Subject: spraying drone for small plots

Hello,

We spray crops for growers whose plots are too small, steep or wet for a tractor. We want our own folding six-rotor spraying drone, and expect to sell and use 2,000 a year.

It must carry 10 L (10 kg) of spray and fly for 10 minutes fully loaded, at an average draw of 3,400 W. It has to use the packs that we already own: 44.4 V, 16 Ah, 4.5 kg, in a hard case of 140 x 212 x 80 mm with an anti-spark socket. Packs are changed in the field without tools. We need at least 2.5 L/min over a swath of about 4 m. We fill from a spout 60 mm across.

The drone travels on a pickup with its propellers on. Folded, it may take up 1,050 x 950 mm and stand 700 mm high. Two people lift it, so it may weigh 20 kg at most with its battery and an empty tank. One person must be able to open it without tools. It takes off from a platform 2.2 m wide, and nothing may reach past the edge.

It works in rain and chemical mist and is hosed down every evening, so the electronics need IP65. Pilots are not always gentle: it has to take touchdowns at 0.7 m/s with a full tank.

The airframe, without battery, motors and electronics, should cost no more than 400 euros to make. Our plant moulds plastics and works light metals. Its moulds can have side movements, but only square to each other, and it has no unscrewing moulds.

Please send us a proposal.

Regards,
Head of field operations

## Design

## What the load asks of six rotors

I aim for 18 kg with the battery, against the 20 kg allowed. With 10 kg of spray that makes 28 kg at take-off. Each rotor then lifts 28 x 9.81 / 6 = 46 N in hover.

The 2.2 m platform limits the rotors. I put them 700 mm from the centre, so they are also 700 mm apart. Blades of 25 in reach 317.5 mm, which leaves 65 mm between tips and makes 2,035 mm overall.

I estimate 108 N at 4,900 rpm and 3.3 N m for this propeller, still to be tested. That is 2.35 times the hover thrust. Scaled down, hover needs about 1.4 N m at 3,200 rpm. The direct-drive motor is rated at 1.8 N m and peaks at 3.3 N m, so no gearing is needed. Blades of 23 in would give 117 N at the same torque, but take 9% more power in hover.

The arms have to bear 108 N at the rotor:

- At the hinge, 386 mm inboard: 42 N m.
- At the body's side, 558 mm inboard: 60 N m.

## Folding 1.4 m of arms onto a pickup

| Choice | Options | Outcome |
|---|---|---|
| Fold | Up | The 386 mm outer arm and its pod would stand about 946 mm high; the limit is 700 |
| | Down | A nozzle hangs 217 mm below its arm. Folded down, a side arm's nozzle would point inward through the landing gear |
| | **Sideways, 113 degrees** | About 942 x 860 mm, with no added height |
| Lock | Latch | 42 N m over a 42 mm barrel puts 1 kN on one spot, and wear becomes play |
| | **Screwed sleeve with a cone** | Bears all round and takes up wear |
| Arm roots | Six closed sockets | Need side cores at 60 degrees, which the plant lacks |
| | Separate clamps | Add pieces and screws at every arm |
| | **Open troughs, cross walls milled through** | One straight-pull mould |
| Battery | On the canopy | Covers the satellite antenna and raises 4.5 kg |
| | **On the tank, under the body** | Slides out at the tail |

The cost aim decides the arm roots: I expect milling to cost less than separate clamps at six arms and their assembly.

## An arm that opens by hand and has no play

The inner hinge half carries a threaded half shell. The outer half swings into it about a 6 mm pivot, 25 mm beside the tube's axis. The sleeve then slides 68 mm, the last part on a 47 x 4 thread. Its 12-degree cone drives the outer half into a 30-degree seat. It stops 2 mm short of its collar, which leaves room for wear. The sleeve carries the bending, and the pivot only guides.

The outer tube is carbon, 35 x 32 mm. Where it leaves the hinge, the stress is 108 N x 251 mm / 1,268 mm3 = 21 MPa. The inner tube is aluminium with a 2.5 mm wall. With the full 60 N m at its root-bolt holes it would see 60,300 / 2,345 = 26 MPa. Trebled by the holes' notch, that is 78 MPa, and 33 in hover, against 170 MPa yield and about 70 MPa in fatigue; stiffness and handling set this section. The strength of the carbon tube at its key holes and of the moulded hinge, with preload, creep, heat and fatigue, isn't shown. It must be worked out before release.

Folded, each arm snaps into a clip on the next hinge.

## Keeping spray out and letting heat out

Potted controllers are glued into finned aluminium pods under the motors. How hot they and the power board run in hover still has to be calculated; fins and copper depend on it. The power board and avionics share one room under the canopy. A foam seal, rubber bungs, collars and grommets, a ring behind the camera and a cover over the battery leads' lugs shut it. A membrane lets it breathe, so the barometer still reads outside air.

The compass sits under the tank's snout, away from the motor currents.

## Ten litres between the legs

The tank hangs between two leg frames and ties them together through four M6 screws, so the gear needs no cross member. Its 80 mm filler neck takes the 60 mm spout, with a sieve inside. An outlet at the lowest point feeds a bought 5 L/min pump.

Four size-02 nozzles give about 0.65 L/min each at 2 bar, or 2.6 L/min together. They hang under the two side rotors and the two front ones, 1.4 m apart at the widest.

## How 2,000 a year shapes the pieces

| Pieces | Material | Process | What it asks of the shape |
|---|---|---|---|
| Centre body | PA6-GF30 | Moulded, then milled | Ribs drafted up and down |
| Canopy | ASA | Moulded | Drafted skirt |
| Hinge halves, clips, leg sockets, tank clamps | PA6-GF30 | Moulded, drilled | Draft |
| Tees, power cover | PA6-GF30 | Moulded | Draft; tees in halves |
| Nozzle stalks | Aluminium 6061-T6 | Turned | Round, threaded at both ends |
| Power board | FR4 | Etched, soldered, varnished | Flat |
| Locking sleeves | PA6-GF30 | Moulded, thread turned | A plain bore first |
| Filler and outlet caps | PP | Moulded, threads turned | A plain bore first |
| Motor pods, clamp caps | Aluminium A380 | Die-cast, drilled | Seats formed on cores |
| Propeller hubs | Aluminium 6061-T6 | Milled | Holes from one side |
| Hub plates | Aluminium 5052-H32 | Stamped | Flat |
| Inner tubes | Aluminium 6063-T6 | Extruded, sawn | Screw lands in the section |
| Legs, rungs, skids | Aluminium 6061-T6 | Sawn, drilled | Straight tube |
| Pivot bolts | 23MnB4 steel | Cold-headed | Stepped shank |
| Tank | HDPE | Rotationally moulded | Even 3 mm wall, round edges |
| Tank necks | HDPE | Turned, spin-welded | A locating spigot |
| Deck, battery plate, radar bracket | Aluminium 5052-H32 | Laser-cut, bracket bent | Sheet |
| Collars, bungs, skid ends, strain relief | EPDM | Moulded | Stretch or squeeze fits |
| Seals and pads | Foam, EPDM | Die-cut | Flat |

Motors, controllers, blades, carbon tubes, pump, flow meter, nozzles and avionics are bought.

## Blades that fold and must still hold

A 42 g blade with its centre about 0.14 m out pulls with 1.5 kN at 4,900 rpm. It turns on an 8 mm steel sleeve, clamped between hub and top plate by an M4 screw. A disc spring gives friction for stowing. Spin opens the blades. I have no sum yet for what sleeve, screw and blade eye bear under this pull; it has to come first, then an overspeed test.

## Leads and hoses across a moving hinge

Hover at 3,400 W draws 3,400 / 44.4 = 77 A through 16 mm2 leads. Their anti-spark plug is rated at 180 A and serves as the isolator.

Each arm has two 12 AWG wires and a signal lead in one sleeve inside its tubes. They cross the open hinge in a loop. The spray hoses run under the arms. They are cut for the folded position, so they sag a little when the arm is straight. Leads to pump and radars run down the left legs, clear of the battery.

## Building it and taking it apart

1. Fit inserts, membrane, power board and battery leads to the body.
2. Bolt in the inner arms, then hang the finished outer arms on their pivots and plug in their leads.
3. Fit one leg frame, the equipped tank, then the second frame.
4. Add hoses, camera, avionics, seal and canopy.
5. Fit propellers and battery.

An arm comes off with its leads, because the plugs pass every hole on their way. The outlet cap unscrews to clean the strainer.

## Check against the brief

| Target | Verdict |
|---|---|
| 2,000 a year | The processes suit it; cycle times are still to be planned |
| 10 L, 10 kg | Missed as long as the tank's slosh isn't damped, as set out below. The thrust estimate covers the load; fill the tank, with its slosh-damping balls in, to confirm its volume |
| 10 minutes loaded at 3,400 W | To be tested. The energy suffices: 567 of 710 Wh. The shafts need 6 x 1.4 N m x 335 rad/s = 2.81 kW and the pump 60 W, so motors and controllers must reach 85%. With blades of 23 in the shafts would need 3.07 kW, and motors and controllers 92%, which is a lot to ask |
| Own packs, changed without tools | Met as to case and tools: a plate for 140 x 212 mm, two hook-and-loop straps and one plug. I assumed a QS10 socket on the long side and 270 A for seconds; please confirm both |
| 2.5 L/min | Met by the nozzles' rating: 2.6 L/min at 2 bar and 3.2 at 3 bar, from a pump rated at 3.5 bar |
| 4 m swath | To be tested in the rotor wash |
| 60 mm spout | Met: the neck is 80 mm, the sieve's mouth 76 mm |
| Folded 1,050 x 950 x 700 mm | Met: about 942 x 860 x 600 mm |
| 20 kg dry | To be weighed: the aim is 18 kg with battery |
| 2.2 m platform | Met: 2,035 mm over the blades |
| Opened by one person without tools | Met as to tools: six snap clips and six hand-turned sleeves. The force that frees an arm is to be tested |
| IP65 | To be tested. Whether plastics and rubber withstand your chemicals is open too; I need a list of them for soak tests |
| Touchdown at 0.7 m/s | To be tested; 28 kg brings 7 J |
| 400 euros | Not costed. The straight-pull body mould, milled troughs, moulded joints and plain sawn tubes serve it |

I accept these weak spots:

- Each folded motor blocks the next arm, so all six must swing out some 40 degrees before one can be straightened.
- Only friction holds the stowed blades. Its hold on the road is to be tested; if they swing out, they need a strap.
- The tank's floor is flat round the outlet's cone, so the last of the spray drains only if the drone is tilted.

One I don't accept: the tank has no baffles, and slosh could bring a loaded drone down on someone. Steady flight with spray aboard is therefore a need that I still miss. Before release the tank must get slotted slosh-damping balls, wider than the outlet, through its filler neck. Their size and number have to be worked out in trials with part-filled tanks, and the drone must then pass a flight test; the balls take up a little volume and make rinsing slower. The model lacks them.

design.py (build123d, millimetres) builds the pieces and their assembly, and ends with product, the parts list, where each made piece names the folder of its shop programs. Its other words: bodies: what moves as one, the first standing still; joins: how the copies of a body hold; joints: a tree, each at 0 in the pose drawn; stops: copies that meet at the end of a range; followers: pushed along until they touch; cables: drawn only; order: each copy with the way it comes from, and how far; show: about six seconds of the product at work; limbs: a latch, tab or flap that bends as part of its piece; yearly: how many are made in a year; spec: the ratings, loads, sizes and flows of such a product; drives: what moves each axis; tools: tool points with their payload; balances: it walks, flies, swims or balances. Part 1 of 4:

FILE: design.py
"""Six-rotor folding crop sprayer, 10 L, standing folded on its skids.

Sizes are given in the craft's own frame (CRAFT): y toward the nose, where the filler is, and x to the right.
"""

import functools
import math

from build123d import *


# ---------------------------------------------------------------- layout
ARM_ANGLES = (0, 60, 120, 180, 240, 300)
ARM_Z = 520  # arm axes above the floor
ROTOR_R = 700  # rotor axes from the centre, arms straight
HINGE_R = 314  # butt face and pivot from the centre
PIVOT_Y = -25  # the pivot stands beside the tube
FOLD = 113  # every arm folds clockwise
FOLD_FIRST = 40  # all arms swing out so far before one can be straightened
NOZZLE_ARMS = (0, 1, 2, 3)  # nozzles hang under the side motors and those beside the filler
DRAFT, FINE_DRAFT, SHUT_OFF = 1, 0.6, 3
M3_CLEAR, M4_CLEAR, M6_CLEAR = 3.4, 4.5, 6.6
INSERT_L = {3: 6, 4: 6, 6: 12}  # by thread; an insert's seat is 1 wider than its thread
TAPPING_PILOT = 2.4

# ---------------------------------------------------------------- centre body (z = 0 on the arm axes)
BODY_FLAT = 142  # the faces from which the arms leave
BODY_SIDE, BODY_NOTCH, BODY_DIAGONAL = 27, (117, 62), (-45, 33.5)
BODY_TOP, BODY_KNEE, BODY_BOTTOM, BODY_BEVEL = 28, -26, -40, 12
BODY_WALL, BODY_WEB, RIB = 3, 2.6, 2
RIM_ZONE = 16  # the channel behind the outer wall
WELL = 56  # wiring well, centre to its flats
LANE, RIB_RINGS, RIB_CROSS, CELL_CORNER = 42, (73, 89), 94, 1.2  # width kept for an arm, and the ribs between the arms
ROOT_BOLTS, ROOT_BOSS, MOUTH_RIB = (84, 112), (13, 8.4), (128, 4)  # a boss: across, bore; the rib: where, thick at its root
NUT_WELL = 13  # a ribbed ring round each root nut, with room for its socket
SOCKET_END, SOCKET_MOUTH = 76, 1  # no side core draws at 60 degrees: a socket is a trough whose cross walls are milled through
POST_WALL = 2.1
WELL_WAY = 31.4  # from the well into an arm's socket; a bung passes through it
GRILLE, GRILLE_PITCH = 9, 9  # short ribs under nose and tail
ARM_SLOTS, ARM_SLOT_PITCH, ARM_SLOT_W = 5, 7.6, 5.2  # in the bevel under each arm
BATTERY_LEADS, WELL_GROMMETS = ((0, -11), (0, 11)), ((0, -51), (0, 51))  # plus and minus; the rear and front leads
GROMMET_HOLE, GROMMET_PCD, THIN_LEAD = 14, 5.4, 3  # an XT30 plug passes the hole, and a slit grommet then closes on three leads
GROMMET_SQUEEZE = 0.5
COVER_X, COVER_HALF, COVER_H, COVER_WALL = (-13, 40), 24, 15.5, 2.5  # the cover over the battery leads' lugs, under the well
COVER_SCREWS, COVER_EAR, COVER_GRIP = ((-4, -28), (-4, 28), (30, -28), (30, 28)), (7, 4), 6  # an ear: across, high
RELIEF_L, RELIEF_T, RELIEF_SEATED, RELIEF_SQUEEZE = 9.5, 2, 1.6, 0.25  # its rubber: the block on the leads, and the rim
CAMERA_Z, CAMERA_HOLES, CAMERA_LEAD = 13, (-30, 30), (8, 7)
CAMERA_RING, CAMERA_GROOVE = (10, 2), (10.2, 2.6, 1.5)  # an O-ring seals the lead's hole; its groove: inside, wide, deep
MEMBRANE_AT, MEMBRANE_HOLE, MEMBRANE = (-35, 0), 10, (19, 0.3)  # the sealed room and its barometer breathe through the well's floor

# ---------------------------------------------------------------- canopy
CANOPY_WALL = 2.5
CANOPY_LIP, CANOPY_RIM, CANOPY_LEDGE = 3, 26, 30
CANOPY_STEPS = ((-4.3, CANOPY_LIP), (-2.8, 31), (8, 47), (36, 57))  # inset from the body's outline, height
CANOPY_WING = ((56, -94), (100, -38), (104, 22), (54, 92))
CANOPY_WING_STEPS = ((0, 49), (21, 65))  # the raised flanks beside the spine
CANOPY_SPINE = ((-126, 40, 32, 46, 48), (-95, 72, 54, 60, 65), (-40, 88, 62, 69, 77), (15, 86, 58, 72, 80),
                (70, 74, 46, 69, 75), (104, 56, 36, 59, 63), (127, 38, 28, 45, 47))  # y, half foot, half top, crease, crown
CANOPY_TAIL = (44, 68)  # half widths of the lip that hangs over the tail
CANOPY_SCREW_AT, CANOPY_SEAT, CANOPY_BOSS, CANOPY_HOLE = ((35, 123), (103, 57)), 46.5, 7.4, 4.3
SEAL_T, SEAL_W = 3, 3.5  # the ledge squeezes it by a third

# ---------------------------------------------------------------- arms
INNER_TUBE, INNER_CORNER = 35, 11
INNER_WALL, SCREW_LAND = 2.5, (7, 5)  # each flat is thickened inside for the hinge's screws: wide, thick
INNER_START, HINGE_FLOOR = 61, 4
INNER_L = HINGE_R - HINGE_FLOOR - INNER_START
WRAP, WRAP_L, WRAP_SCREWS = 42, 80, (-68, -38)
LAND_W, LAND_PLAY, SOCKET_PLAY = 8, 0.2, 0.5  # in the hinge the tube bears on four straight lands of a drafted bore
CABLE_BORE, CABLE_MOUTH = 29, 0.6  # and its chamfer at the hinge
ARM_LOOM, LOOM_AT, BUNG_L = 9.2, (-8.3, 8.3), 10  # an arm's sleeved leads leave a bung in the tube's corner, clear of the root bolts
BUNG_FLANGE, BUNG_LEAD = (30.8, 2), 2
COLLAR_D, COLLAR_L, COLLAR_RIBS = 48, 10, 30
STRETCH = 0.8  # rubber pieces are so much smaller than what they grip, or larger than what they plug
BARREL_D, BARREL_L = 42, 135
CRADLE_BORE, CRADLE_L, NEST_PLAY = 36, 53, 0.2  # the threaded half shell into which the outer half swings
# The sleeve's cone drives the outer half into the seat cone at the cradle's floor. Between the two it has no play, and
# the sleeve's cone locks itself: three quarters of the hand's 3 to 5 N m stay in it as friction against backing off.
LOCK_CONE, CONE_AT, BARREL_NECK = 12, 57, 39.4  # half angle, its large end from the butt, and the barrel behind it
SEAT_CONE, SEAT_D = 30, 32.4  # half angle, and its small end
SLEEVE_STOP, SLEEVE_SEATED = 8, 10  # the collar, and the tight sleeve's mouth, which keeps 2 for wear
BAND, BAND_D, BAND_GROOVES, GROOVE_DEPTH = (10, 36), 42.6, (15, 22, 29), 1  # ribs beside the pivot, on which the sleeve's thread crests bear
THREAD_D, THREAD_PITCH, THREAD_START, THREAD_TURNS = 47, 4, 12, 6
EAR_GAP, EAR_PLATE, EAR_TOP, EAR_R = 36, 2.8, 26, 7.5
EAR_PLAN = ((-26, -14), (-3.6, PIVOT_Y - 6.3), (-0.5, PIVOT_Y), (-0.5, -8), (-26, -8))
EAR_RIBS = ((-25, -13), (-22, -2), (-11, -2), (-2, -2))
PIVOT_D, PIVOT_HOLE, PIVOT_CORE, PIVOT_LUG_R, PIVOT_PLAY = 6, 6.1, 5.4, 6.5, 0.4
BUSH_D, BUSH_BORE, BUSH_L, BUSH_FLANGE, BUSH_CORE = 8, 6.06, 8, (12, 1), 7.4  # two flanged bushes 6 x 8 x 8 in a reamed H7 bore
KNUCKLE = (EAR_GAP - PIVOT_PLAY) / 2 - BUSH_FLANGE[1]  # half its height
PIVOT_HEAD, PIVOT_KEY, PIVOT_THREAD, PIVOT_BLANK = (11, 4), (4, 2.6), 9, 4.48  # the M5 end is rolled on its pitch diameter
PIVOT_WASHER = (10, 5.3, 1)  # the nut draws it against the bolt's shoulder, level with the lower ear, so the ears keep their play
PIVOT_THREAD_TOP = -2 * EAR_TOP - 0.8
SLEEVE_D, SLEEVE_L, SLEEVE_NOSE, SLEEVE_FLUTES, SLEEVE_BACK = 53, 58, 14, 24, 68  # drawn back while the arm is folded
SLEEVE_BORE, NOSE_BORE, SLEEVE_THREAD_L = BARREL_D + 0.3, BARREL_NECK + 0.3, 28
SLEEVE_RING, RING_AT = (34, 5), SLEEVE_SEATED + SLEEVE_BACK + SLEEVE_L + 2.5  # an O-ring keeps the open sleeve on the barrel
OUTER_TUBE, OUTER_BORE, OUTER_START, TUBE_END = 35, 32, 58, 44
KEY_D, KEY_AT = 6, 76  # the outer half is moulded round its tube, and keys into four holes in it
PEG_D, PEG_HOLE, PEG_H, PEG_X = 5, 5.1, 3, -67  # one hole sets the tube in that mould, and then the pod upright on the tube
OUTER_L = ROTOR_R - TUBE_END - HINGE_R - OUTER_START
CLIP_AT, CLIP_LUG, CLIP_KEY, CLIP_W, CLIP_T, CLIP_HOOK = (-4, 32), 15, 8, 14, 3.6, 7.5
# The clip's fingers are of filled nylon. They bend by 1%, and free the arm at 25 N on the motor, which is three times its own moment.
CLIP_GRIP, CLIP_LEAD = 0.06, (12, 5)  # the jaws' radius is so much under the tube's; the lead-in: long, high
CLIP_BOSS, CLIP_BRACES, WRAP_BOSS = 10.4, ((-24, 16), (CLIP_AT[0], 16)), 13
CLIP_FINGER, CLIP_NECK, CLIP_ROOT = 3.6, 9, (-16.8, 10.4)  # a finger's thickness, half the neck, and where a finger bends, from the tube's axis
CLIP_ANGLE = 150 - FOLD  # square to the neighbour's folded tube

# ---------------------------------------------------------------- rotor units (origin: rotor axis on the arm's axis)
POD_D, POD_TOP, POD_BOTTOM, POD_WALL = 80, -0.5, -22, 2.6
CLAMP_D, CLAMP_END, CLAMP_SCREWS, CLAMP_Y, CLAMP_BOSS, CLAMP_SEAT = 42, -88, (-79, -55), 23.5, 8, 7.5
CLAMP_LUG, CLAMP_FLANGE = 9.5, 3.2
HOOD_GAP, PILOT_H, PILOT_ARC = 0.3, 2, 44  # the cap's end wall shuts the tube beside the motor; the motor's pilot, in four arcs
POD_GATE = (0.3, 7, 3)  # a flat pad where the gate is trimmed: proud, wide, high
FINS, FIN_PITCH, FIN_H, FIN_R, FIN_SHORT = 11, 6, 3, 35, 16  # they cool the controller; the outer ones end between the screws
MOTOR_PCD, HUB_PCD, DIAGONALS = 64, 18, (45, 135, 225, 315)
STALK_BOSS, STALK_STUD, POD_DRAIN = -39, 12, (-27, 3)  # the drain: where, across
MOTOR_BASE_TOP, BELL_BOTTOM, MOTOR_TOP = 16, 17, 40
STATOR_D, STATOR_Z, STATOR_H, STATOR_SLOTS, MAGNETS, SHAFT_D = 62, 18, 15, 24, 28, 10
BEARING_6900, BEARING_Z = (22, 6), (9, 25)
ESC, ESC_X, ESC_NEST = (40, 34, 13), 8, (10, 2, 0.15)  # four ribs place the controller: long, high, play
MR60, PHASE_X, MOTOR_FLOOR = (8.2, 22, 14, 6.4), 22, (3, 6)  # the plug in the motor's floor goes home as the motor is seated
HUB_D, HUB_W, HUB_LUG, HUB_BLEND, HUB_PLATE_T = 28, 18, 10.5, 7, 3
BLADE_PIVOT, BLADE_ROOT, BLADE_TOE = 27, 6.5, 2  # the stowed blades lie along the arm
BLADE_PIN, PIN_BORE, PIN_LONG, PIN_SEAT = 8, 4.3, 10, 8.05
DISC_SPRING, SPRING_FREE, SPRING_GAP = (16, 8.2, 0.4), 0.9, 0.6  # a DIN 2093 C 16 under each blade presses it with 135 N
HUB_H = HUB_LUG + BLADE_ROOT + SPRING_GAP
PIN_FOOT = HUB_H - PIN_LONG
BLADE_ROWS = ((32, 16, 5.4, 0), (46, 19, 5.4, 1), (64, 30, 5.2, 13), (85, 49, 5, 20), (120, 52, 4.4, 18), (174, 45, 3.6, 12.5),
              (239, 35, 2.8, 9.2), (293, 25, 2, 7.5), (317.5, 14, 1.4, 7))  # 25 x 9.6 in: radius, chord, thickness, pitch angle
STALK_L, STALK_D, STALK_FOOT, STALK_STEPS = 107, 11, 15, (12, 20)
STUD_D, STUD_PITCH, STUD_CHAMFER, STUD_RELIEF = 8, 1.25, 0.8, (2, 6.2)  # M8 at both ends of a stalk
NOZZLE_L, NOZZLE_INLET, NOZZLE_SOCKET = 48, -17, 19
NOZZLE_STUD, JAM_NUT, NOZZLE_DROP = 22, (13, 4), 6  # a thin nut locks each nozzle with its fan across the flight

# ---------------------------------------------------------------- landing gear
GEAR_TUBE, GEAR_WALL = 18, 1.5
GEAR_CORE, GEAR_MOUTH, GEAR_SLIT, SOCKET_SLIT = 17.8, 19.6, 2, 11  # a slit ring is cored, drilled to its leg's size and countersunk
SKID_X, SKID_Z, SKID_L, LEG_Y, SPLAY = 247, 15, 430, 56, 18  # the rubber ends hold the tees 3 off the ground; made for touchdowns to 0.7 m/s
RUNG_AT = 127  # up the leg from the skid
TEE_D, TEE_RUN, TEE_BRANCH, TEE_STOP, TEE_BOLT, BOLT_SEAT = 23.5, 32, 32, 12, 23, 12.5
TEE_GAP = 1  # between a tee's two halves
SOCKET_D, SOCKET_L, SOCKET_STOP, SOCKET_BOLT, FLANGE_T = 24, 44, 7, 34, 4
SOCKET_SCREWS = ((-17, -18), (-17, 18), (0, -18), (0, 18))
SOCKET_PLAN = ((-28, -25), (9, -25), (15, -9), (15, 9), (9, 25), (-28, 25))
TANK_CLAMP_L, TANK_CLAMP_BOLT = 26, 18
TANK_CLAMP_PLAN = ((-44, -9), (-8, -14), (4, -14), (14, -8), (14, 8), (4, 14), (-8, 14), (-44, 9))
SKID_END_L, SKID_END_WALL, SKID_END_KNEE, SKID_END_GROOVES = 58, 4, -30, (-11, -22)
SOCKET_GUSSET, CLAMP_GUSSET = -26, -28

# ---------------------------------------------------------------- tank (heights above the floor)
TANK_WALL, TANK_ROUND = 3, 9
TANK_KEEL, TANK_WAIST, TANK_DECK, TANK_SHOULDER, TANK_SNOUT, TANK_LEDGE = 220, 310, 362, 380, 385, 298
TANK_ROWS = ((TANK_KEEL + TANK_ROUND, 62, -152, 126, 16), (272, 124, -165, 152, 40), (TANK_WAIST, 127, -168, 155, 42),
             (TANK_DECK - TANK_ROUND, 110, -156, 140, 36))  # height, half width, tail, nose, corner; all inside the edge radius
SHOULDERS, SHOULDER_X = ((-116, -42), (34, 102)), (90, 102)  # the humps on both sides of the battery
SNOUT, SNOUT_BACK = ((74, 118), (51, 226), (36, 249), (13, 260)), 144
NECK_Y, NECK_D, NECK_TOP, NECK_PITCH = 208, 92, 408, 3
SUMP_Y, SUMP_D, SUMP_TOP, SUMP_END, SUMP_PITCH = 50, 40, TANK_KEEL - 12, 190, 3
NECK_BORE, SUMP_BORE = 80, 24
SPIGOT_WALL, SPIGOT_L, SPIGOT_PLAY, NECK_BAND = 2, 2.5, 0.4, 5  # a threaded mandrel spin-welds each neck into a cut hole
TANK_SCREW_X, TANK_NOTCH = 119, (102, 19)  # the tank sits on its clamps by the ledges of four notches
SEAT_FLOOR = 2.5  # an insert's seat is so much deeper than the insert
SHOULDER_INSERTS, SNOUT_INSERT = (-98, 80), (40, 154)  # for accessories
CAP_PANELS, CAP_SPOKE, CAP_SUNK = (16, NECK_D / 2 - 5), 8, 0.7
CAP_WALL, CAP_H, CAP_T, CAP_GRIPS, GASKET_T, GASKET_SQUEEZED = 2.8, 22, 3, 20, 2, 1.6
FOAM_T, FOAM_SQUEEZED = 3, 2.1  # the filler's gasket is closed-cell EPDM foam, which 60 N squeeze so far
SIEVE_RIM, SIEVE_D, SIEVE_H = (82.6, 1.5), (78, 66), 60  # it hangs flush in the filler's neck
TETHER_D, TETHER_T, TETHER_EYE = 100, 4, (56, 4)  # the ring under the cap; its eye: how far out, across
VENT_THREAD, VENT_BOSS, OUTLET_THREAD, OUTLET_BOSS = (12, 1.5), 4, (13.16, 1.337), 6  # M12x1.5 breather, G1/4 port
OUTLET_H, ELBOW_AXIS, RELIEF_GAP = 17, 17.5, 0.3
STRAINER_D, STRAINER_T = 28, 0.6  # it lies flush in the sump's neck, inside the gasket's seat
PLATE_HALF, PLATE_Y, PLATE_T = 76, (-134, 124), 2
PLATE_SCREWS, PLATE_SLOT = ((-54, -120), (54, -120), (-54, 112), (54, 112)), 9  # the slots point to the middle, the way the tank shrinks
FOOT_SLOT = 7  # likewise in the feet of pump, flow meter and radar bracket
PLATE_VENT, VENT_ANGLE, VENT_X, VENT_PITCH, VENT_ROWS = (46, 6), 35, 30, 18, 10
PLATE_SPINE, SPINE_PITCH, STRAP_SLOT, SLOT_PAIR = (30, 4), 56, (28, 3.5), 8
BATTERY, STRAP_Y, STRAP_W, STRAP_T = (140, 212, 80), (-66, 66), 20, 1.5
TRAY_PADS = ((-38, -82), (38, -82), (-38, 82), (38, 82))  # they keep the battery from slipping
PLUG_Y, PLUG_Z, PLUG, PLUG_NOSE = -20, 408, (40, 42, 18), (12, 34, 13)
PUMP_Y, PUMP_FEET, PUMP_AXIS, PUMP_PORT = -52, ((-33, -28), (33, -28), (-33, 46), (33, 46)), -30, (46, 30)
METER_Y, METER_FEET, METER_AXIS, FOOT_T = -138, ((-22, 0), (22, 0)), -24, 4
HOSE_D, LOOM_D, HOSE_TEE_D, HOSE_TEE_AT = 8, 7, 14, 431  # the tees are tied to the front legs, so far up
TIE_W, TIE_T, TIE_HEAD = 3.6, 1.2, (4.6, 6.4, 6.2)
ROOT_TIE, ARM_TIE, LEG_TIES, TEE_TIE = 200, 185, (382, 237), 15  # from the centre, from the hinge, up a leg, below a tee
BRACKET_W, BRACKET_T, BRACKET_R, BRACKET_Y, BRACKET_H, BRACKET_SCREWS = 76, 2, 2, (98, 224), 44, ((-26, 110), (26, 110))
BRACKET_CORNER = 6
RADAR, RADAR_HOLES, TERRAIN_Y, OBSTACLE_Z = (72, 56, 18), (-24, 24), 172, 24
COMPASS, COMPASS_Y = (34, 24, 10), 200  # on the radars' bracket, 300 from the motors' currents

# ---------------------------------------------------------------- electrics
BOARD_D, BOARD_T, BOARD_Z, BOARD_SCREW_R, CORNER_ANGLES = 90, 2.6, -30, 39, (30, 150, 210, 330)
XT60, XT60_R, XT30, XT30_R = (8.2, 15.6, 15.5, 7.2, 4.5), 31, (5.2, 10.2, 10, 5, 2.7), 37  # thickness, width, height, pin pitch, hole
XT_GRIP, XT30_ANGLES = 8, (90, 270)
TERMINAL, TERMINAL_H, TERMINAL_PLAY, TERMINAL_THREAD = 16, 13, 0.6, 10  # they hang from the board through windows in the well's floor
PRESS_PINS, PRESS_PITCH, PRESS_HOLE, PRESS_PIN = 6, 2.54, 1.5, 1.2  # so many square pins to a side, whose corners cut into the plating
LUG_PALM, LUG_HOLE, LUG_L, LUG_TUBE, BATTERY_LEAD = (12, 2), 6.4, 24, (7.5, 5.5, 11), 8.5  # 16 mm2, M6
SIGNAL_PLUG, SIGNAL_KEY, SIGNAL_GRIP, SIGNAL_PITCH = (5, 3.6, 3), (2, 0.8), 4, 6.4  # JST NSH: wide, high, deep
DECK, DECK_T, DECK_BEVEL, DECK_CORNER = (140, 176), 1.5, 20, 6
DECK_SCREW_R, DECK_WINDOW, DECK_WINDOW_Y = 68, (44, 20), (-40, 36)
PAD, PAD_T = (36, 26), 2
MODULES = {"Flight controller": ((0, -2), (56, 40, 16)), "Regulator": ((-27, -69), (46, 32, 14)),
           "Receiver": ((27, -69), (42, 28, 12)), "Satellite antenna": ((0, 72), (48, 48, 13))}

ON_BASE = (Align.CENTER, Align.CENTER, Align.MIN)
HANGING = (Align.CENTER, Align.CENTER, Align.MAX)


# ================================================================ geometry helpers
def tan(degrees):
    return math.tan(math.radians(degrees))


def turned(angle, along, across=0):
    c, s = math.cos(math.radians(angle)), math.sin(math.radians(angle))
    return along * c - across * s, along * s + across * c


def both_sides(points):
    """A closed outline from its +x half, given from tail to nose."""
    return [*points, *((-x, y) for x, y in reversed(points))]


def four_ways(points):
    return [(sx * x, sy * y) for x, y in points for sx in (1, -1) for sy in (1, -1)]


def radial(points):
    """Places whose x points away from the middle of them all."""
    middle = sum((Vector(at) for at in points), Vector()) / len(points)
    return [Location(at, math.degrees(math.atan2(at[1] - middle.Y, at[0] - middle.X))) for at in points]


def inset(points, by):
    """An anticlockwise polygon with all its edges moved inward."""
    out = []
    for a, b, c in zip([points[-1], *points], points, [*points[1:], points[0]]):
        m, n = (Vector(p[1] - q[1], q[0] - p[0]).normalized() for p, q in ((a, b), (b, c)))
        shift = (m + n) * (by / (1 + m.dot(n)))
        out.append((b[0] + shift.X, b[1] + shift.Y))
    return out


def faceted(rings):
    """A solid of plane facets through polygons (points, z) whose edges are parallel."""
    rings = [[Vector(x, y, z) for x, y in points] for points, z in rings]
    sides = [[a[i - 1], a[i], b[i], b[i - 1]] for a, b in zip(rings, rings[1:]) for i in range(len(a))]
    return Solid(Shell([Face(Wire.make_polygon(corners)) for corners in (rings[0][::-1], *sides, rings[-1])])).fix()


def stepped(outline, steps):
    """An outline, moved inward by so much at each height."""
    return faceted([(inset(outline, by), z) for by, z in sorted(steps, key=lambda step: step[1])])


def rod(start, end, d, draft=0):
    """A round bar between two points; with draft it narrows toward the second."""
    way = Vector(end) - Vector(start)
    plane = Plane(Vector(start), z_dir=way)
    return Solid.make_cone(d / 2, d / 2 - way.length * tan(draft), way.length, plane) if draft else Solid.make_cylinder(d / 2, way.length, plane)


def block(x, y, z):
    """A box over three ranges."""
    return Solid.make_box(abs(x[1] - x[0]), abs(y[1] - y[0]), abs(z[1] - z[0]), Plane((min(x), min(y), min(z))))


def rib(a, b, z0, z1, t=RIB, draft=FINE_DRAFT):
    """A drafted upright wall from a to b, t thick at its root z0."""
    angle, length = math.degrees(math.atan2(b[1] - a[1], b[0] - a[0])), math.dist(a, b)
    plan = [(a[0] + x, a[1] + y) for x, y in (turned(angle, u, v) for u, v in ((0, -t / 2), (length, -t / 2), (length, t / 2), (0, t / 2)))]
    return stepped(plan, ((0, z0), (abs(z1 - z0) * tan(draft), z1)))


def minor_diameter(d, pitch):
    """The bore from which an inside thread is cut."""
    return round(d - 1.0825 * pitch, 1)


def tapped_hole(at, way, d, pitch, thread, drilled):
    """A blind hole: the thread at its major diameter, then the tap drill and its point."""
    core = round(d - pitch + 0.01, 1) / 2
    with BuildPart() as hole:
        with BuildSketch(Plane.XZ):
            Polygon((0, 0), (d / 2, 0), (d / 2, thread), (core, thread), (core, drilled), (0, drilled + core * tan(31)), align=None)
        revolve()
    return Plane(at, z_dir=way) * hole.part


def wrap(x0, x1):
    """The plastic round an inner tube, drafted up and down from its middle."""
    half, lean = WRAP / 2, WRAP / 2 * tan(DRAFT)
    with BuildPart() as part:
        with BuildSketch(Plane.YZ.offset(x0)) as section:
            Polygon((half, 0), (half - lean, half), (lean - half, half), (-half, 0), (lean - half, -half), (half - lean, -half), align=None)
            fillet([v for v in section.vertices() if abs(v.Y) > 1], INNER_CORNER + (WRAP - INNER_TUBE) / 2)
        extrude(amount=x1 - x0)
    return part.part


def tube_socket(floor, mouth):
    """The drafted bore for an inner tube, along x, less its four straight lands."""
    seat, way = (INNER_TUBE + LAND_PLAY) / 2, math.copysign(1, mouth - floor)
    with BuildPart() as bore:
        for x in (floor, mouth):
            play = SOCKET_PLAY + 2 * abs(x - floor) * tan(FINE_DRAFT)
            with BuildSketch(Plane.YZ.offset(x)):
                RectangleRounded(INNER_TUBE + play, INNER_TUBE + play, INNER_CORNER + play / 2)
        loft(ruled=True)
        with BuildSketch(Plane.XZ) as land:
            Polygon((floor, seat), (mouth - 4 * way, seat), (mouth, seat + 1.2), (mouth, seat + 3), (floor, seat + 3), align=None)
        lands = extrude(land.sketch, amount=LAND_W / 2, both=True, mode=Mode.PRIVATE)
        add([Rot(angle, 0, 0) * lands for angle in (0, 90, 180, 270)], mode=Mode.SUBTRACT)
    return bore.part


# ================================================================ places that follow from the sizes
_CORNERS = [(BODY_FLAT, BODY_SIDE), BODY_NOTCH, *(turned(60, BODY_FLAT, across) for across in BODY_DIAGONAL)]
BODY_OUTLINE = both_sides([*((x, -y) for x, y in reversed(_CORNERS)), *_CORNERS])
BODY_NOSE = _CORNERS[-1][1]
WELL_OUTLINE = [turned(angle + 30, WELL / math.cos(math.radians(30))) for angle in ARM_ANGLES]
WELL_FLOOR, BATTERY_SEAT = BODY_BOTTOM + BODY_WALL, PLATE_T + PAD_T
CANOPY_SCREWS = four_ways(CANOPY_SCREW_AT)
DECK_SCREWS = [turned(angle, DECK_SCREW_R) for angle in CORNER_ANGLES]
BOARD_SCREWS = [turned(angle, BOARD_SCREW_R) for angle in CORNER_ANGLES]
MOTOR_SCREWS = [turned(angle, MOTOR_PCD / 2) for angle in DIAGONALS]
HUB_SCREWS = [turned(angle, HUB_PCD / 2) for angle in DIAGONALS]
CLAMP_HOLES = [(x, side * CLAMP_Y) for x in CLAMP_SCREWS for side in (1, -1)]
BLADE_PIVOTS = ((0, BLADE_PIVOT), (0, -BLADE_PIVOT))
CAMERA_FACE = Location((0, BODY_NOSE - CAMERA_Z * tan(DRAFT), CAMERA_Z), (DRAFT - 90, 0, 0))  # z out of the nose, y down

FOLDED = Pos(HINGE_R, PIVOT_Y) * Rot(0, 0, -FOLD) * Pos(0, -PIVOT_Y)  # the outer half's butt, seen from its arm
TUBE_SEAT = Pos(OUTER_START, 0)  # the outer tube's origin, seen from the butt
_NEIGHBOUR = (Rot(0, 0, 60) * FOLDED).position
CLIP_REACH = (_NEIGHBOUR - Vector(HINGE_R + CLIP_AT[0], CLIP_AT[1])).dot(Vector(*turned(CLIP_ANGLE, 1)))


def cone_x(d):
    """How far from the butt the lock's cone is so wide."""
    return CONE_AT + (BARREL_D - d) / 2 / tan(LOCK_CONE)


def seat_x(d):
    """Likewise the seat's cone."""
    return (d - SEAT_D) / 2 / tan(SEAT_CONE)


def up_leg(z):
    """How far up a leg, from its skid, the height z lies."""
    return (z - SKID_Z) / math.cos(math.radians(SPLAY))


def leg_x(z):
    return SKID_X - (z - SKID_Z) * tan(SPLAY)


LEG_TOP, LEG_CLAMP = up_leg(ARM_Z + BODY_BOTTOM), up_leg(TANK_LEDGE)
LEG_L = math.floor(LEG_TOP - SOCKET_STOP - TEE_STOP)
RUNG_L = 2 * (LEG_Y - TEE_STOP)
LEG_SCREWS = [(side * (leg_x(ARM_Z + BODY_BOTTOM) + x), side * (at + y)) for side in (1, -1) for at in (-LEG_Y, LEG_Y) for x, y in SOCKET_SCREWS]
TANK_SCREWS = [(side * TANK_SCREW_X, side * y) for side in (1, -1) for y in (-LEG_Y, LEG_Y)]
PUMP_SCREWS = [(x, PUMP_Y + y) for x, y in PUMP_FEET]
METER_SCREWS = [(x, METER_Y + y) for x, y in METER_FEET]
TOP_INSERTS = [*((x, y, TANK_DECK) for x, y in PLATE_SCREWS), *((side * SNOUT_INSERT[0], SNOUT_INSERT[1], TANK_SNOUT) for side in (1, -1)),
               *((side * sum(SHOULDER_X) / 2, y, TANK_SHOULDER) for side in (1, -1) for y in SHOULDER_INSERTS)]
TANK_INSERTS = [*((at, 1) for at in TOP_INSERTS),
                *(((x, y, TANK_KEEL), -1) for x, y in (*PUMP_SCREWS, *METER_SCREWS, *BRACKET_SCREWS))]  # M4: mouth, and the way it faces
CLAMP_INSERTS = [((x, y, TANK_LEDGE), -1) for x, y in TANK_SCREWS]  # M6: they tie the two leg frames together, with up to 600 N each
LUG_Z = BOARD_Z - TERMINAL_H
LEAD_Z = LUG_Z - LUG_TUBE[0] / 2
GROMMET_BORES = [turned(angle, GROMMET_PCD / 2) for angle in CORNER_ANGLES[:2] + (270,)]
# The flight controller's sockets: in its front (1) or back (-1) face, and the place in that row.
SOCKETS = {"arm 1": (1, 6), "arm 2": (1, 5), "arm 3": (1, 2), "arm 4": (-1, 1), "arm 5": (-1, 2), "arm 6": (-1, 5), "antenna": (1, 0),
           "compass": (1, 1), "terrain": (1, 3), "obstacle": (1, 4), "camera": (1, 7), "5 V": (-1, 0), "meter": (-1, 3), "pump": (-1, 4),
           "receiver": (-1, 7), "12 V": (-1, 6)}


# ================================================================ centre body and canopy
def body_posts():
    """Cored posts: place, bore, the side from which an insert is set, and the sides on which the post stands."""
    return [*((at, 4, 1, (1, -1)) for at in CANOPY_SCREWS), *((at, 4, 1, (1,)) for at in DECK_SCREWS), *((at, 5, -1, (-1,)) for at in LEG_SCREWS)]


def body_cells(side):
    """Plan of the pockets between the ribs, with round corners: above the web (side 1), below it (-1), or the channel behind the outer wall (0)."""
    with BuildSketch() as plan:
        Polygon(*inset(BODY_OUTLINE, RIM_ZONE + RIB if side else BODY_WALL), align=None)
        Polygon(*(inset(WELL_OUTLINE, -BODY_WALL) if side else inset(BODY_OUTLINE, RIM_ZONE)), align=None, mode=Mode.SUBTRACT)
        with PolarLocations(0, 6):
            Rectangle(200, LANE, align=(Align.MIN, Align.CENTER), mode=Mode.SUBTRACT)
        Rectangle(RIB, 400, mode=Mode.SUBTRACT)
        for at, bore, _, sides in body_posts():
            if side in (0, *sides):
                with Locations(at):
                    Circle(bore / 2 + POST_WALL, mode=Mode.SUBTRACT)
        if side > 0:  # a spider's web
            with PolarLocations(0, 6, 30):
                Rectangle(200, RIB, align=(Align.MIN, Align.CENTER), mode=Mode.SUBTRACT)
            for ring in RIB_RINGS:
                with PolarLocations(ring, 6):
                    Rectangle(RIB, 2 * ring * tan(30) + RIB / 2, mode=Mode.SUBTRACT)
        if side < 0:  # a grid through the posts of the legs
            (inner, outer), (near, far) = (sorted({round(abs(at[i]), 3) for at in LEG_SCREWS}) for i in (0, 1))
            along = ((inner, 0, RIB, 2 * far), (outer, 0, RIB, 2 * near))
            across = ((inner + 30, near, 60, RIB), (0, far, 400, RIB), (0, RIB_CROSS, 100, RIB))
            for x, y, wide, long in (*along, *across):
                with Locations(*four_ways([(x, y)])):
                    Rectangle(wide, long, mode=Mode.SUBTRACT)
    return [Face(cell.outer_wire().offset_2d(-CELL_CORNER).offset_2d(CELL_CORNER)) for cell in plan.faces() if cell.area > 45]


def pockets(side, z_mouth, z_floor):
    """The cells of one plan, drafted."""
    way = math.copysign(1, z_floor - z_mouth)
    cells = (cell if cell.normal_at().Z * way > 0 else -cell for cell in body_cells(side))
    return [Solid.extrude_taper(Pos(0, 0, z_mouth) * cell, (0, 0, z_floor - z_mouth), FINE_DRAFT) for cell in cells]


def trough(x0, x1, half, depth, corner):
    """A round-cornered trough along x that opens upward, with draft."""
    flare = (BODY_TOP + depth) * tan(FINE_DRAFT)
    with BuildPart() as part:
        with BuildSketch(Plane.YZ.offset(x0 - 1)) as section:
            Polygon((-half, -depth), (half, -depth), (half + flare, BODY_TOP), (-half - flare, BODY_TOP), align=None)
            fillet(section.vertices().group_by(Axis.Y)[0], corner)
        extrude(amount=x1 - x0 + 2)
        add(stepped([(x0, -30), (x1, -30), (x1, 30), (x0, 30)], ((0, -depth), (-flare, BODY_TOP))), mode=Mode.INTERSECT)
    return part.part


@functools.cache
def arm_trough():
    """An arm's socket as it is moulded, along x: the trough for the tube, and the way from it into the well."""
    seat, way = (INNER_TUBE + LAND_PLAY) / 2, WELL_WAY / 2
    with BuildPart() as room:
        add(trough(INNER_START, BODY_FLAT - BODY_WALL - 0.5, seat + 0.2, seat, INNER_CORNER - 1))
        add(trough(WELL - 2, INNER_START + 2, way, way, INNER_CORNER - 3))
    return room.part


def socket_section(grow=0):
    """What the mill cuts out of the walls that cross an arm's trough."""
    with BuildSketch() as section:
        RectangleRounded(INNER_TUBE + LAND_PLAY + 2 * grow, INNER_TUBE + LAND_PLAY + 2 * grow, INNER_CORNER + LAND_PLAY / 2 + grow)
    return section.sketch


@functools.cache
def centre_body_moulding():
    socket, lane, seat = wrap(WELL, BODY_FLAT + 5), LANE / 2 - BODY_WALL, (INNER_TUBE + LAND_PLAY) / 2
    with BuildPart() as channel:
        add(pockets(0, BODY_TOP, WELL_FLOOR))
        add(stepped(BODY_OUTLINE, ((BODY_BEVEL + 0.7, WELL_FLOOR - 1), (BODY_WALL - 1.5, BODY_KNEE + 3.6), (0, BODY_TOP + 1))), mode=Mode.INTERSECT)
    with BuildPart() as arm:  # all that is hollow in an arm's lane
        end, (boss, bore) = BODY_FLAT - RIM_ZONE, ROOT_BOSS
        add(stepped([(WELL + BODY_WALL, -lane), (end, -lane), (end, lane), (WELL + BODY_WALL, lane)],
                    ((0, BODY_BOTTOM), (-BODY_BOTTOM * tan(FINE_DRAFT), 0))))
        with Locations((BODY_FLAT - RIM_ZONE / 2, 0)), GridLocations(0, ARM_SLOT_PITCH, 1, ARM_SLOTS):
            add(rib((BODY_WALL - RIM_ZONE / 2, 0), (RIM_ZONE / 2 - BODY_WALL, 0), BODY_BOTTOM, 0, ARM_SLOT_W))
        add([socket, rib((WELL, 0), (end + 1, 0), 0, BODY_BOTTOM, RIB + 0.6)], mode=Mode.SUBTRACT)
        for r in ROOT_BOLTS:
            add([rib((r, -WRAP / 2), (r, WRAP / 2), 0, BODY_BOTTOM, RIB + 0.6), rod((r, 0, BODY_BOTTOM), (r, 0, 0), NUT_WELL + 2 * RIB, -FINE_DRAFT)],
                mode=Mode.SUBTRACT)
            add(rod((r, 0, BODY_BOTTOM), (r, 0, -WRAP / 2), NUT_WELL, FINE_DRAFT))
        add(arm_trough())
        add([rib((x, -WRAP / 2), (x, WRAP / 2), -seat, BODY_TOP, MOUTH_RIB[1]) & arm_trough() for x in (*ROOT_BOLTS, MOUTH_RIB[0])], mode=Mode.SUBTRACT)
        add([rod((r, 0, BODY_TOP), (r, 0, -seat - 1), boss, -FINE_DRAFT) for r in ROOT_BOLTS], mode=Mode.SUBTRACT)
        add([cut for r in ROOT_BOLTS for cut in (rod((r, 0, BODY_TOP), (r, 0, -seat), bore, FINE_DRAFT), rod((r, 0, 0), (r, 0, -WRAP / 2), M4_CLEAR))])
    well = stepped(WELL_OUTLINE, (((BODY_TOP - WELL_FLOOR) * tan(FINE_DRAFT), WELL_FLOOR), (0, BODY_TOP)))
    with BuildPart() as body:
        add(stepped(BODY_OUTLINE, ((BODY_BEVEL, BODY_BOTTOM), (-BODY_KNEE * tan(DRAFT), BODY_KNEE), (0, 0), (BODY_TOP * tan(DRAFT), BODY_TOP))))
        # grille of short ribs on the bevel of nose and tail
        add([rib((x, end * (BODY_NOSE - 1)), (x, end * (BODY_NOSE - BODY_BEVEL - 0.5)), BODY_KNEE, BODY_BOTTOM + 2, 3, DRAFT)
             & stepped(BODY_OUTLINE, ((BODY_BEVEL - 6, BODY_BOTTOM), (0, BODY_KNEE - 4), (0, BODY_KNEE)))
             for end in (1, -1) for x in ((i - GRILLE // 2) * GRILLE_PITCH for i in range(GRILLE))])
        add([well, channel.part, *pockets(1, BODY_TOP, BODY_WEB / 2), *pockets(-1, BODY_BOTTOM, -BODY_WEB / 2)], mode=Mode.SUBTRACT)
        add([rod((*at, WELL_FLOOR), (*at, BOARD_Z), 6.8, DRAFT) for at in BOARD_SCREWS])
        add([rod((*at, WELL_FLOOR), (*at, BODY_BOTTOM + COVER_GRIP + 1.5), 6.8, DRAFT) for at in COVER_SCREWS])
        cuts = [rod((*at, BOARD_Z), (*at, WELL_FLOOR - 1.2), TAPPING_PILOT) for at in BOARD_SCREWS]
        cuts += [rod((*at, BODY_BOTTOM), (*at, BODY_BOTTOM + COVER_GRIP), TAPPING_PILOT) for at in COVER_SCREWS]
        cuts += [rod((*at, BODY_BOTTOM), (*at, WELL_FLOOR), GROMMET_HOLE) for at in WELL_GROMMETS]
        cuts.append(rod((*MEMBRANE_AT, BODY_BOTTOM), (*MEMBRANE_AT, WELL_FLOOR), MEMBRANE_HOLE))
        window = (TERMINAL + TERMINAL_PLAY) / 2
        cuts += [Pos(at) * rib((-window, 0), (window, 0), BODY_BOTTOM, WELL_FLOOR, 2 * window, -10) for at in BATTERY_LEADS]
        for at, bore, side, sides in body_posts():
            for way in sides:
                mouth = BODY_TOP if way > 0 else BODY_BOTTOM
                seat = mouth - way * INSERT_L[bore - 1] * (way == side)
                cuts += [rod((*at, seat), (*at, way * BODY_WEB / 2), bore - 0.2 * (way == side), FINE_DRAFT)]
                if way == side:
                    cuts.append(rod((*at, mouth), (*at, seat), bore))
        cuts += [Rot(0, 0, angle) * arm.part for angle in ARM_ANGLES]
        add(cuts, mode=Mode.SUBTRACT)
    return body.part


CAMERA_DRILLS = [*((x, M3_CLEAR) for x in CAMERA_HOLES), CAMERA_LEAD]


def make_centre_body():
    with BuildPart() as bore:
        extrude(Plane.YZ.offset(SOCKET_END) * socket_section(), amount=BODY_FLAT - SOCKET_END)
        loft([Plane.YZ.offset(BODY_FLAT - SOCKET_MOUTH + grow) * socket_section(grow) for grow in (0, SOCKET_MOUTH + 1)], ruled=True)
    with BuildPart() as body:
        add(centre_body_moulding())
        with PolarLocations(0, len(ARM_ANGLES)):
            add(bore.part, mode=Mode.SUBTRACT)
        add([CAMERA_FACE * rod((x, 0, 1), (x, 0, -6), d) for x, d in CAMERA_DRILLS], mode=Mode.SUBTRACT)
    return body.part


@functools.cache
def canopy_skin(wall=0):
    """The canopy's outer body or, with wall, the room so far inside it."""
    lean = ((1, 0.4), (1, 0.3), (0.6, 0.85), (0.2, 1))  # how far each step moves in and down, in walls
    steps = [(by + inward * wall, z - down * wall) for (by, z), (inward, down) in zip(CANOPY_STEPS, lean)]
    (foot, low), (crest, high) = CANOPY_WING_STEPS
    with BuildPart() as skin:
        for y, base, half, crease, crown in CANOPY_SPINE:
            with BuildSketch(Plane.XZ.offset(-y + math.copysign(wall, y) * (abs(y) > 120))):
                with BuildLine():
                    b, t, drop = base - 0.6 * wall, half - 0.4 * wall, wall * (1.15 if abs(y) > 90 else 1.02)
                    Polyline((-t, crease - drop), (-b, 40 - drop), (b, 40 - drop), (t, crease - drop))
                    ThreePointArc((t, crease - drop), (0, crown - drop), (-t, crease - drop))
                make_face()
        loft()
        add(stepped(BODY_OUTLINE, steps))
        add(stepped(both_sides(CANOPY_WING), ((foot + 0.35 * wall, low - wall), (crest + 0.35 * wall, high - wall))))
    return skin.part


@functools.cache
def make_canopy():
    narrow, wide = CANOPY_TAIL
    with BuildPart() as skirt:  # what is cut from the skirt, all round but for the tail
        add(block((-200, 200), (-200, 200), (0, CANOPY_RIM)))
        with BuildSketch(Plane.XZ.offset(100)):
            Polygon((-narrow, CANOPY_LIP), (narrow, CANOPY_LIP), (wide, CANOPY_RIM), (-wide, CANOPY_RIM), align=None)
        extrude(amount=100, mode=Mode.SUBTRACT)
    with BuildPart() as ledge:  # presses the seal
        add(stepped(BODY_OUTLINE, ((-2, CANOPY_LEDGE), (-2, 31), (2, 37.5))))
        add(stepped(BODY_OUTLINE, ((1.9, CANOPY_LEDGE), (2.1, 38))), mode=Mode.SUBTRACT)
    with BuildPart() as canopy:
        add(canopy_skin())
        add([canopy_skin(CANOPY_WALL), skirt.part], mode=Mode.SUBTRACT)
        add(ledge.part)
        for at in CANOPY_SCREWS:
            boss = rod((*at, BODY_TOP), (*at, CANOPY_SEAT + CANOPY_WALL), CANOPY_BOSS, -FINE_DRAFT)
            add(boss & stepped(BODY_OUTLINE, [(by, z - 0.8) for by, z in CANOPY_STEPS]))
        add([rod((*at, BODY_TOP), (*at, CANOPY_SEAT), CANOPY_HOLE, FINE_DRAFT) for at in CANOPY_SCREWS], mode=Mode.SUBTRACT)
        add([rod((*at, CANOPY_SEAT), (*at, CANOPY_SEAT + 12), 6.2, -3) for at in CANOPY_SCREWS], mode=Mode.SUBTRACT)
    return canopy.part


def make_canopy_seal():
    with BuildPart() as seal:
        with BuildSketch():
            Polygon(*inset(BODY_OUTLINE, 0), align=None)
            Polygon(*inset(BODY_OUTLINE, SEAL_W), align=None, mode=Mode.SUBTRACT)
        extrude(amount=SEAL_T)
    return seal.part


def make_avionics_deck():
    with BuildPart() as deck:
        with BuildSketch() as plan:
            Rectangle(*DECK)
            chamfer(plan.vertices(), DECK_BEVEL)
            fillet(plan.vertices(), DECK_CORNER)
            with Locations(*((0, y) for y in DECK_WINDOW_Y)):
                RectangleRounded(*DECK_WINDOW, DECK_CORNER, mode=Mode.SUBTRACT)
            with Locations(*DECK_SCREWS):
                Circle(M3_CLEAR / 2, mode=Mode.SUBTRACT)
        extrude(amount=DECK_T)
    return deck.part


def make_module_pad():
    with BuildPart() as pad:
        with BuildSketch():
            RectangleRounded(*PAD, 3)
        extrude(amount=PAD_T)
    return pad.part


def make_power_board():
    with BuildPart() as board:
        with BuildSketch():
            Circle(BOARD_D / 2)
            with Locations(*BOARD_SCREWS):
                Circle(1.6, mode=Mode.SUBTRACT)
            with Locations(*BATTERY_LEADS), GridLocations(PRESS_PITCH, PRESS_PITCH, PRESS_PINS, PRESS_PINS):
                Circle(PRESS_HOLE / 2, mode=Mode.SUBTRACT)
            for size, r, angles in ((XT60, XT60_R, ARM_ANGLES), (XT30, XT30_R, XT30_ANGLES)):
                with Locations(*(turned(angle, r, side * size[3] / 2) for angle in angles for side in (1, -1))):
                    Circle(size[4] / 2, mode=Mode.SUBTRACT)
        extrude(amount=BOARD_T)
    return board.part


COVER_RIM, COVER_FLOOR = BODY_BOTTOM - RELIEF_SEATED, BODY_BOTTOM - COVER_H


def cover_cup(wall=0):
    """The power cover's outer body or, with wall, the room so far inside it."""
    with BuildPart() as cup:
        with BuildSketch(Plane.XY.offset(COVER_RIM)), Locations((sum(COVER_X) / 2, 0)):
            RectangleRounded(COVER_X[1] - COVER_X[0] - 2 * wall, 2 * (COVER_HALF - wall), 4 - wall)
        extrude(amount=COVER_RIM - COVER_FLOOR - wall, dir=(0, 0, -1), taper=SHUT_OFF)
    return cup.part


def make_power_cover():
    (ear, high), end = COVER_EAR, COVER_X[1] - COVER_WALL
    with BuildPart() as cover:
        add(cover_cup())
        fillet(cover.faces().sort_by(Axis.Z)[0].edges(), 2)
        with BuildSketch(Plane.XY.offset(COVER_RIM)):
            for x, y in COVER_SCREWS[1::2]:
                SlotCenterPoint((x, 0), (x, y), ear)
        extrude(amount=BODY_BOTTOM - high - COVER_RIM)
        add([rod((*at, COVER_RIM), (*at, BODY_BOTTOM), ear - 0.4) for at in COVER_SCREWS])  # they seat on the body, and set the rubber's squeeze
        add(cover_cup(COVER_WALL), mode=Mode.SUBTRACT)
        add(rib((COVER_X[0] + 1, 0), (end - RELIEF_L, 0), COVER_FLOOR + 1, COVER_RIM))  # parts plus from minus, and backs the rubber
        for _, y in BATTERY_LEADS:
            with BuildSketch(Plane.YZ.offset(end - 1)) as notch, Locations((y, LEAD_Z - BATTERY_LEAD / 2 - 0.5)):
                Trapezoid(BATTERY_LEAD + 2, BATTERY_LEAD + 4, 90 + SHUT_OFF, align=(Align.CENTER, Align.MIN))
                fillet(notch.vertices().group_by(Axis.Y)[0], BATTERY_LEAD / 2)
            extrude(amount=COVER_WALL + 2, mode=Mode.SUBTRACT)
        add([rod((*at, BODY_BOTTOM), (*at, COVER_FLOOR), 3.2) for at in COVER_SCREWS], mode=Mode.SUBTRACT)
    return cover.part


def make_strain_relief():
    """A rim that seals the power cover, and a block that the cover squeezes round both battery leads."""
    wall, end = COVER_WALL - RELIEF_SQUEEZE, COVER_X[1] - COVER_WALL
    with BuildPart() as relief:
        add(cover_cup(wall))
        add(block((end - RELIEF_L, COVER_X[1]), (-COVER_HALF, COVER_HALF), (COVER_FLOOR, COVER_RIM)), mode=Mode.INTERSECT)
        with BuildSketch(Plane.XY.offset(COVER_RIM)):
            add(Pos(0, 0, -COVER_RIM) * cover_cup().faces().sort_by(Axis.Z)[-1])
            with Locations((COVER_X[0] + COVER_WALL, 0)):
                RectangleRounded(end - RELIEF_L - COVER_X[0] - COVER_WALL, 2 * (COVER_HALF - COVER_WALL), 1.5, align=(Align.MIN, Align.CENTER),
                                 mode=Mode.SUBTRACT)
        extrude(amount=RELIEF_T, dir=(0, 0, 1))
        add([rod((0, y, LEAD_Z), (COVER_X[1], y, LEAD_Z), BATTERY_LEAD - 2 * RELIEF_SQUEEZE) for _, y in BATTERY_LEADS], mode=Mode.SUBTRACT)
    return relief.part


# ================================================================ arms
WRAP_HOLES = [(x, angle) for x in WRAP_SCREWS for angle in (0, 90, 180, 270)]  # angle about the tube, 0 on top


def inner_tube_section():
    (wide, thick), half = SCREW_LAND, INNER_TUBE / 2
    with BuildSketch() as void:
        RectangleRounded(INNER_TUBE - 2 * INNER_WALL, INNER_TUBE - 2 * INNER_WALL, INNER_CORNER - INNER_WALL)
        with PolarLocations(half, 4):
            Rectangle(2 * thick, wide, mode=Mode.SUBTRACT)
        fillet([v for v in void.vertices() if min(abs(v.X), abs(v.Y)) < wide / 2 + 0.1], 1)
    with BuildSketch() as section:
        RectangleRounded(INNER_TUBE, INNER_TUBE, INNER_CORNER)
        add(void.sketch, mode=Mode.SUBTRACT)
    return section.sketch


def make_inner_tube():
    with BuildPart() as tube:
        extrude(Plane.YZ * inner_tube_section(), amount=INNER_L)
        with Locations(*((r - INNER_START, 0, 0) for r in ROOT_BOLTS)):
            Cylinder(M4_CLEAR / 2, 2 * INNER_TUBE, mode=Mode.SUBTRACT)
        with Locations(*(Location((HINGE_R + x - INNER_START, 0, 0), (angle, 0, 0)) for x, angle in WRAP_HOLES)):
            Cylinder(2, INNER_TUBE, align=ON_BASE, mode=Mode.SUBTRACT)  # M4
    return tube.part

def make_arm_bung():
    """Plugs an inner tube's root end, along z from its mouth. A round hole near one corner takes the leads."""
    void, (flange, thick) = Face(inner_tube_section().face().inner_wires()[0].offset_2d(STRETCH / 4)), BUNG_FLANGE
    with BuildPart() as bung:
        extrude(void, amount=BUNG_L - BUNG_LEAD, dir=(0, 0, 1))
        extrude(bung.faces().sort_by(Axis.Z)[-1], amount=BUNG_LEAD, taper=15)
        with BuildSketch():
            RectangleRounded(flange, flange, INNER_CORNER - (INNER_TUBE - flange) / 2)
        extrude(amount=-thick)
        with Locations(LOOM_AT):
            Cylinder((ARM_LOOM - STRETCH / 2) / 2, 2 * BUNG_L, mode=Mode.SUBTRACT)
    return bung.part


def make_root_collar():
    with BuildPart() as collar:
        with BuildSketch():
            Circle(COLLAR_D / 2)
            with PolarLocations(COLLAR_D / 2 + 0.4, COLLAR_RIBS):
                Circle(1.3, mode=Mode.SUBTRACT)
            RectangleRounded(INNER_TUBE - STRETCH, INNER_TUBE - STRETCH, INNER_CORNER - STRETCH / 2, mode=Mode.SUBTRACT)
        extrude(amount=COLLAR_L)
    return collar.part


def cradle_end():
    """What lies beyond the spigot's slanted end, which clears the neighbour's motor clamp."""
    return Pos(CRADLE_L, 0) * Rot(0, 0, CLIP_ANGLE) * block((0, 80), (-60, 80), (-60, 60))


def cradle_line(d, end):
    """Half the section of the cradle, or of the nest that lies in it: the seat's cone, and the draft beyond."""
    return (0, SEAT_D / 2), (seat_x(d), d / 2), (end, d / 2 + (end - seat_x(d)) * tan(FINE_DRAFT))


def cable_mouth(d, way):
    """The chamfer of a bore that ends at the butt and runs that way along x."""
    return rod((0, 0, 0), (way * 2 * CABLE_MOUTH, 0, 0), d + 2 * CABLE_MOUTH, 45)


def spigot_thread():
    """Half turns of the sleeve's thread, on the spigot's half shell."""
    root, crest = BARREL_D / 2 - 0.4, THREAD_D / 2 - 0.3
    with BuildPart() as turn:
        with BuildLine():
            Helix(THREAD_PITCH, THREAD_PITCH / 2, root)
        with BuildSketch(Plane.XZ):
            Polygon((root, -1.7), (crest, -0.3), (crest, 0.3), (root, 1.7), align=None)
        sweep(is_frenet=True)
        add(block((-30, 30), (BARREL_D / 2 + 0.4, 30), (-10, 10)), mode=Mode.SUBTRACT)  # flat at the mould's parting
    return [Pos(THREAD_START + i * THREAD_PITCH, 0, 0) * Rot(0, 90, 0) * turn.part for i in range(THREAD_TURNS)]


@functools.cache
def inner_hinge_moulding():
    pivot, gap, r = (0, PIVOT_Y), EAR_GAP / 2, BARREL_D / 2
    with BuildPart() as spigot:
        with BuildSketch():
            Polygon(*cradle_line(CRADLE_BORE, CRADLE_L), (CRADLE_L, r), (SLEEVE_STOP, r), (SLEEVE_STOP, r + 4), (SLEEVE_STOP - 2.5, r + 4),
                    (SLEEVE_STOP - 4.5, r), (0, r), align=None)
        revolve(axis=Axis.X)
        split(bisect_by=Plane.XZ, keep=Keep.BOTTOM)
        add(spigot_thread())
        add(cradle_end(), mode=Mode.SUBTRACT)
    with BuildPart() as ear:
        add(stepped(EAR_PLAN, ((0, gap), (0.1, gap + EAR_PLATE))))
        add(rod((*pivot, gap), (*pivot, EAR_TOP), 2 * EAR_R, DRAFT))
        add([rib((-2.5, PIVOT_Y - 2.5 * (end[1] < -10)), end, gap, EAR_TOP - 0.5) for end in EAR_RIBS])
        add(rib((EAR_RIBS[1][0] - 1, -2), (-0.6, -2), gap, EAR_TOP - 0.5))
    with BuildPart() as lug:  # carries the clip and keys it
        add(rod((*CLIP_AT, 0), (*CLIP_AT, CLIP_LUG), CLIP_BOSS, FINE_DRAFT))
        add([rib(CLIP_AT, end, 0, CLIP_LUG, 3) for end in CLIP_BRACES])
        add(Pos(CLIP_AT) * Rot(0, 0, CLIP_ANGLE) * rib((CLIP_KEY - 1.8, -CLIP_W / 2), (CLIP_KEY - 1.8, CLIP_W / 2), 0, CLIP_LUG, 3.6))
        add(rod((*CLIP_AT, 0), (*CLIP_AT, CLIP_LUG), M4_CLEAR, -FINE_DRAFT), mode=Mode.SUBTRACT)
        add(ear.part)
        add(rod((sum(WRAP_SCREWS) / 2, 0, WRAP / 2 - 2), (sum(WRAP_SCREWS) / 2, 0, WRAP / 2 + 0.8), WRAP_BOSS, 5))
    with BuildPart() as half:
        add(wrap(-WRAP_L, 0))
        add(stepped([(-WRAP_L, -30), (10, -30), (10, 30), (-WRAP_L, 30)], ((0.4, -WRAP / 2 - 2), (0, 0), (0.4, WRAP / 2 + 2))), mode=Mode.INTERSECT)
        add([lug.part, lug.part.mirror(Plane.XY)])
        add(spigot.part)
        add([tube_socket(-HINGE_FLOOR, -WRAP_L), rod((-HINGE_FLOOR, 0, 0), (0, 0, 0), CABLE_BORE, DRAFT), cable_mouth(CABLE_BORE, -1)],
            mode=Mode.SUBTRACT)
        with Locations(pivot):
            Cylinder(PIVOT_LUG_R + 0.5, EAR_GAP, mode=Mode.SUBTRACT)
        add([rod((*pivot, way * EAR_TOP), (*pivot, 0), PIVOT_CORE, DRAFT) for way in (1, -1)], mode=Mode.SUBTRACT)
    return half.part


def make_inner_hinge_half():
    with BuildPart() as half:
        add(inner_hinge_moulding())
        with Locations((0, PIVOT_Y)):
            Cylinder(PIVOT_HOLE / 2, 2 * EAR_TOP, mode=Mode.SUBTRACT)
        with Locations(*(Location((x, 0, 0), (angle, 0, 0)) for x, angle in WRAP_HOLES)):
            Cylinder(M4_CLEAR / 2, WRAP, align=ON_BASE, mode=Mode.SUBTRACT)
    return half.part


def outer_cable_way():
    """Through the outer half to its tube, and opened out on the pivot's side."""
    pivot_side, wide, narrow = stepped([(-1, -30), (70, -30), (70, -4), (-1, -3)], ((0, -30), (0, 30))), BARREL_D - 6.4, CABLE_BORE + 0.6
    relief = (rod((0, 0, 0), (CRADLE_L + 1, 0, 0), wide, FINE_DRAFT) + cable_mouth(wide, 1)) & pivot_side
    return rod((0, 0, 0), (OUTER_START, 0, 0), narrow, FINE_DRAFT) + cable_mouth(narrow, 1) + relief


def make_outer_tube():
    """Along x from its end in the hinge."""
    key, peg = KEY_AT - OUTER_START, OUTER_L + TUBE_END + PEG_X
    with BuildPart() as tube:
        with BuildSketch(Plane.YZ):
            Circle(OUTER_TUBE / 2)
            Circle(OUTER_BORE / 2, mode=Mode.SUBTRACT)
        extrude(amount=OUTER_L)
        add([rod((key, 0, 0), (key, *turned(angle, OUTER_TUBE)), KEY_D) for angle in DIAGONALS], mode=Mode.SUBTRACT)
        add(rod((peg, 0, 0), (peg, 0, -OUTER_TUBE), PEG_HOLE), mode=Mode.SUBTRACT)
    return tube.part
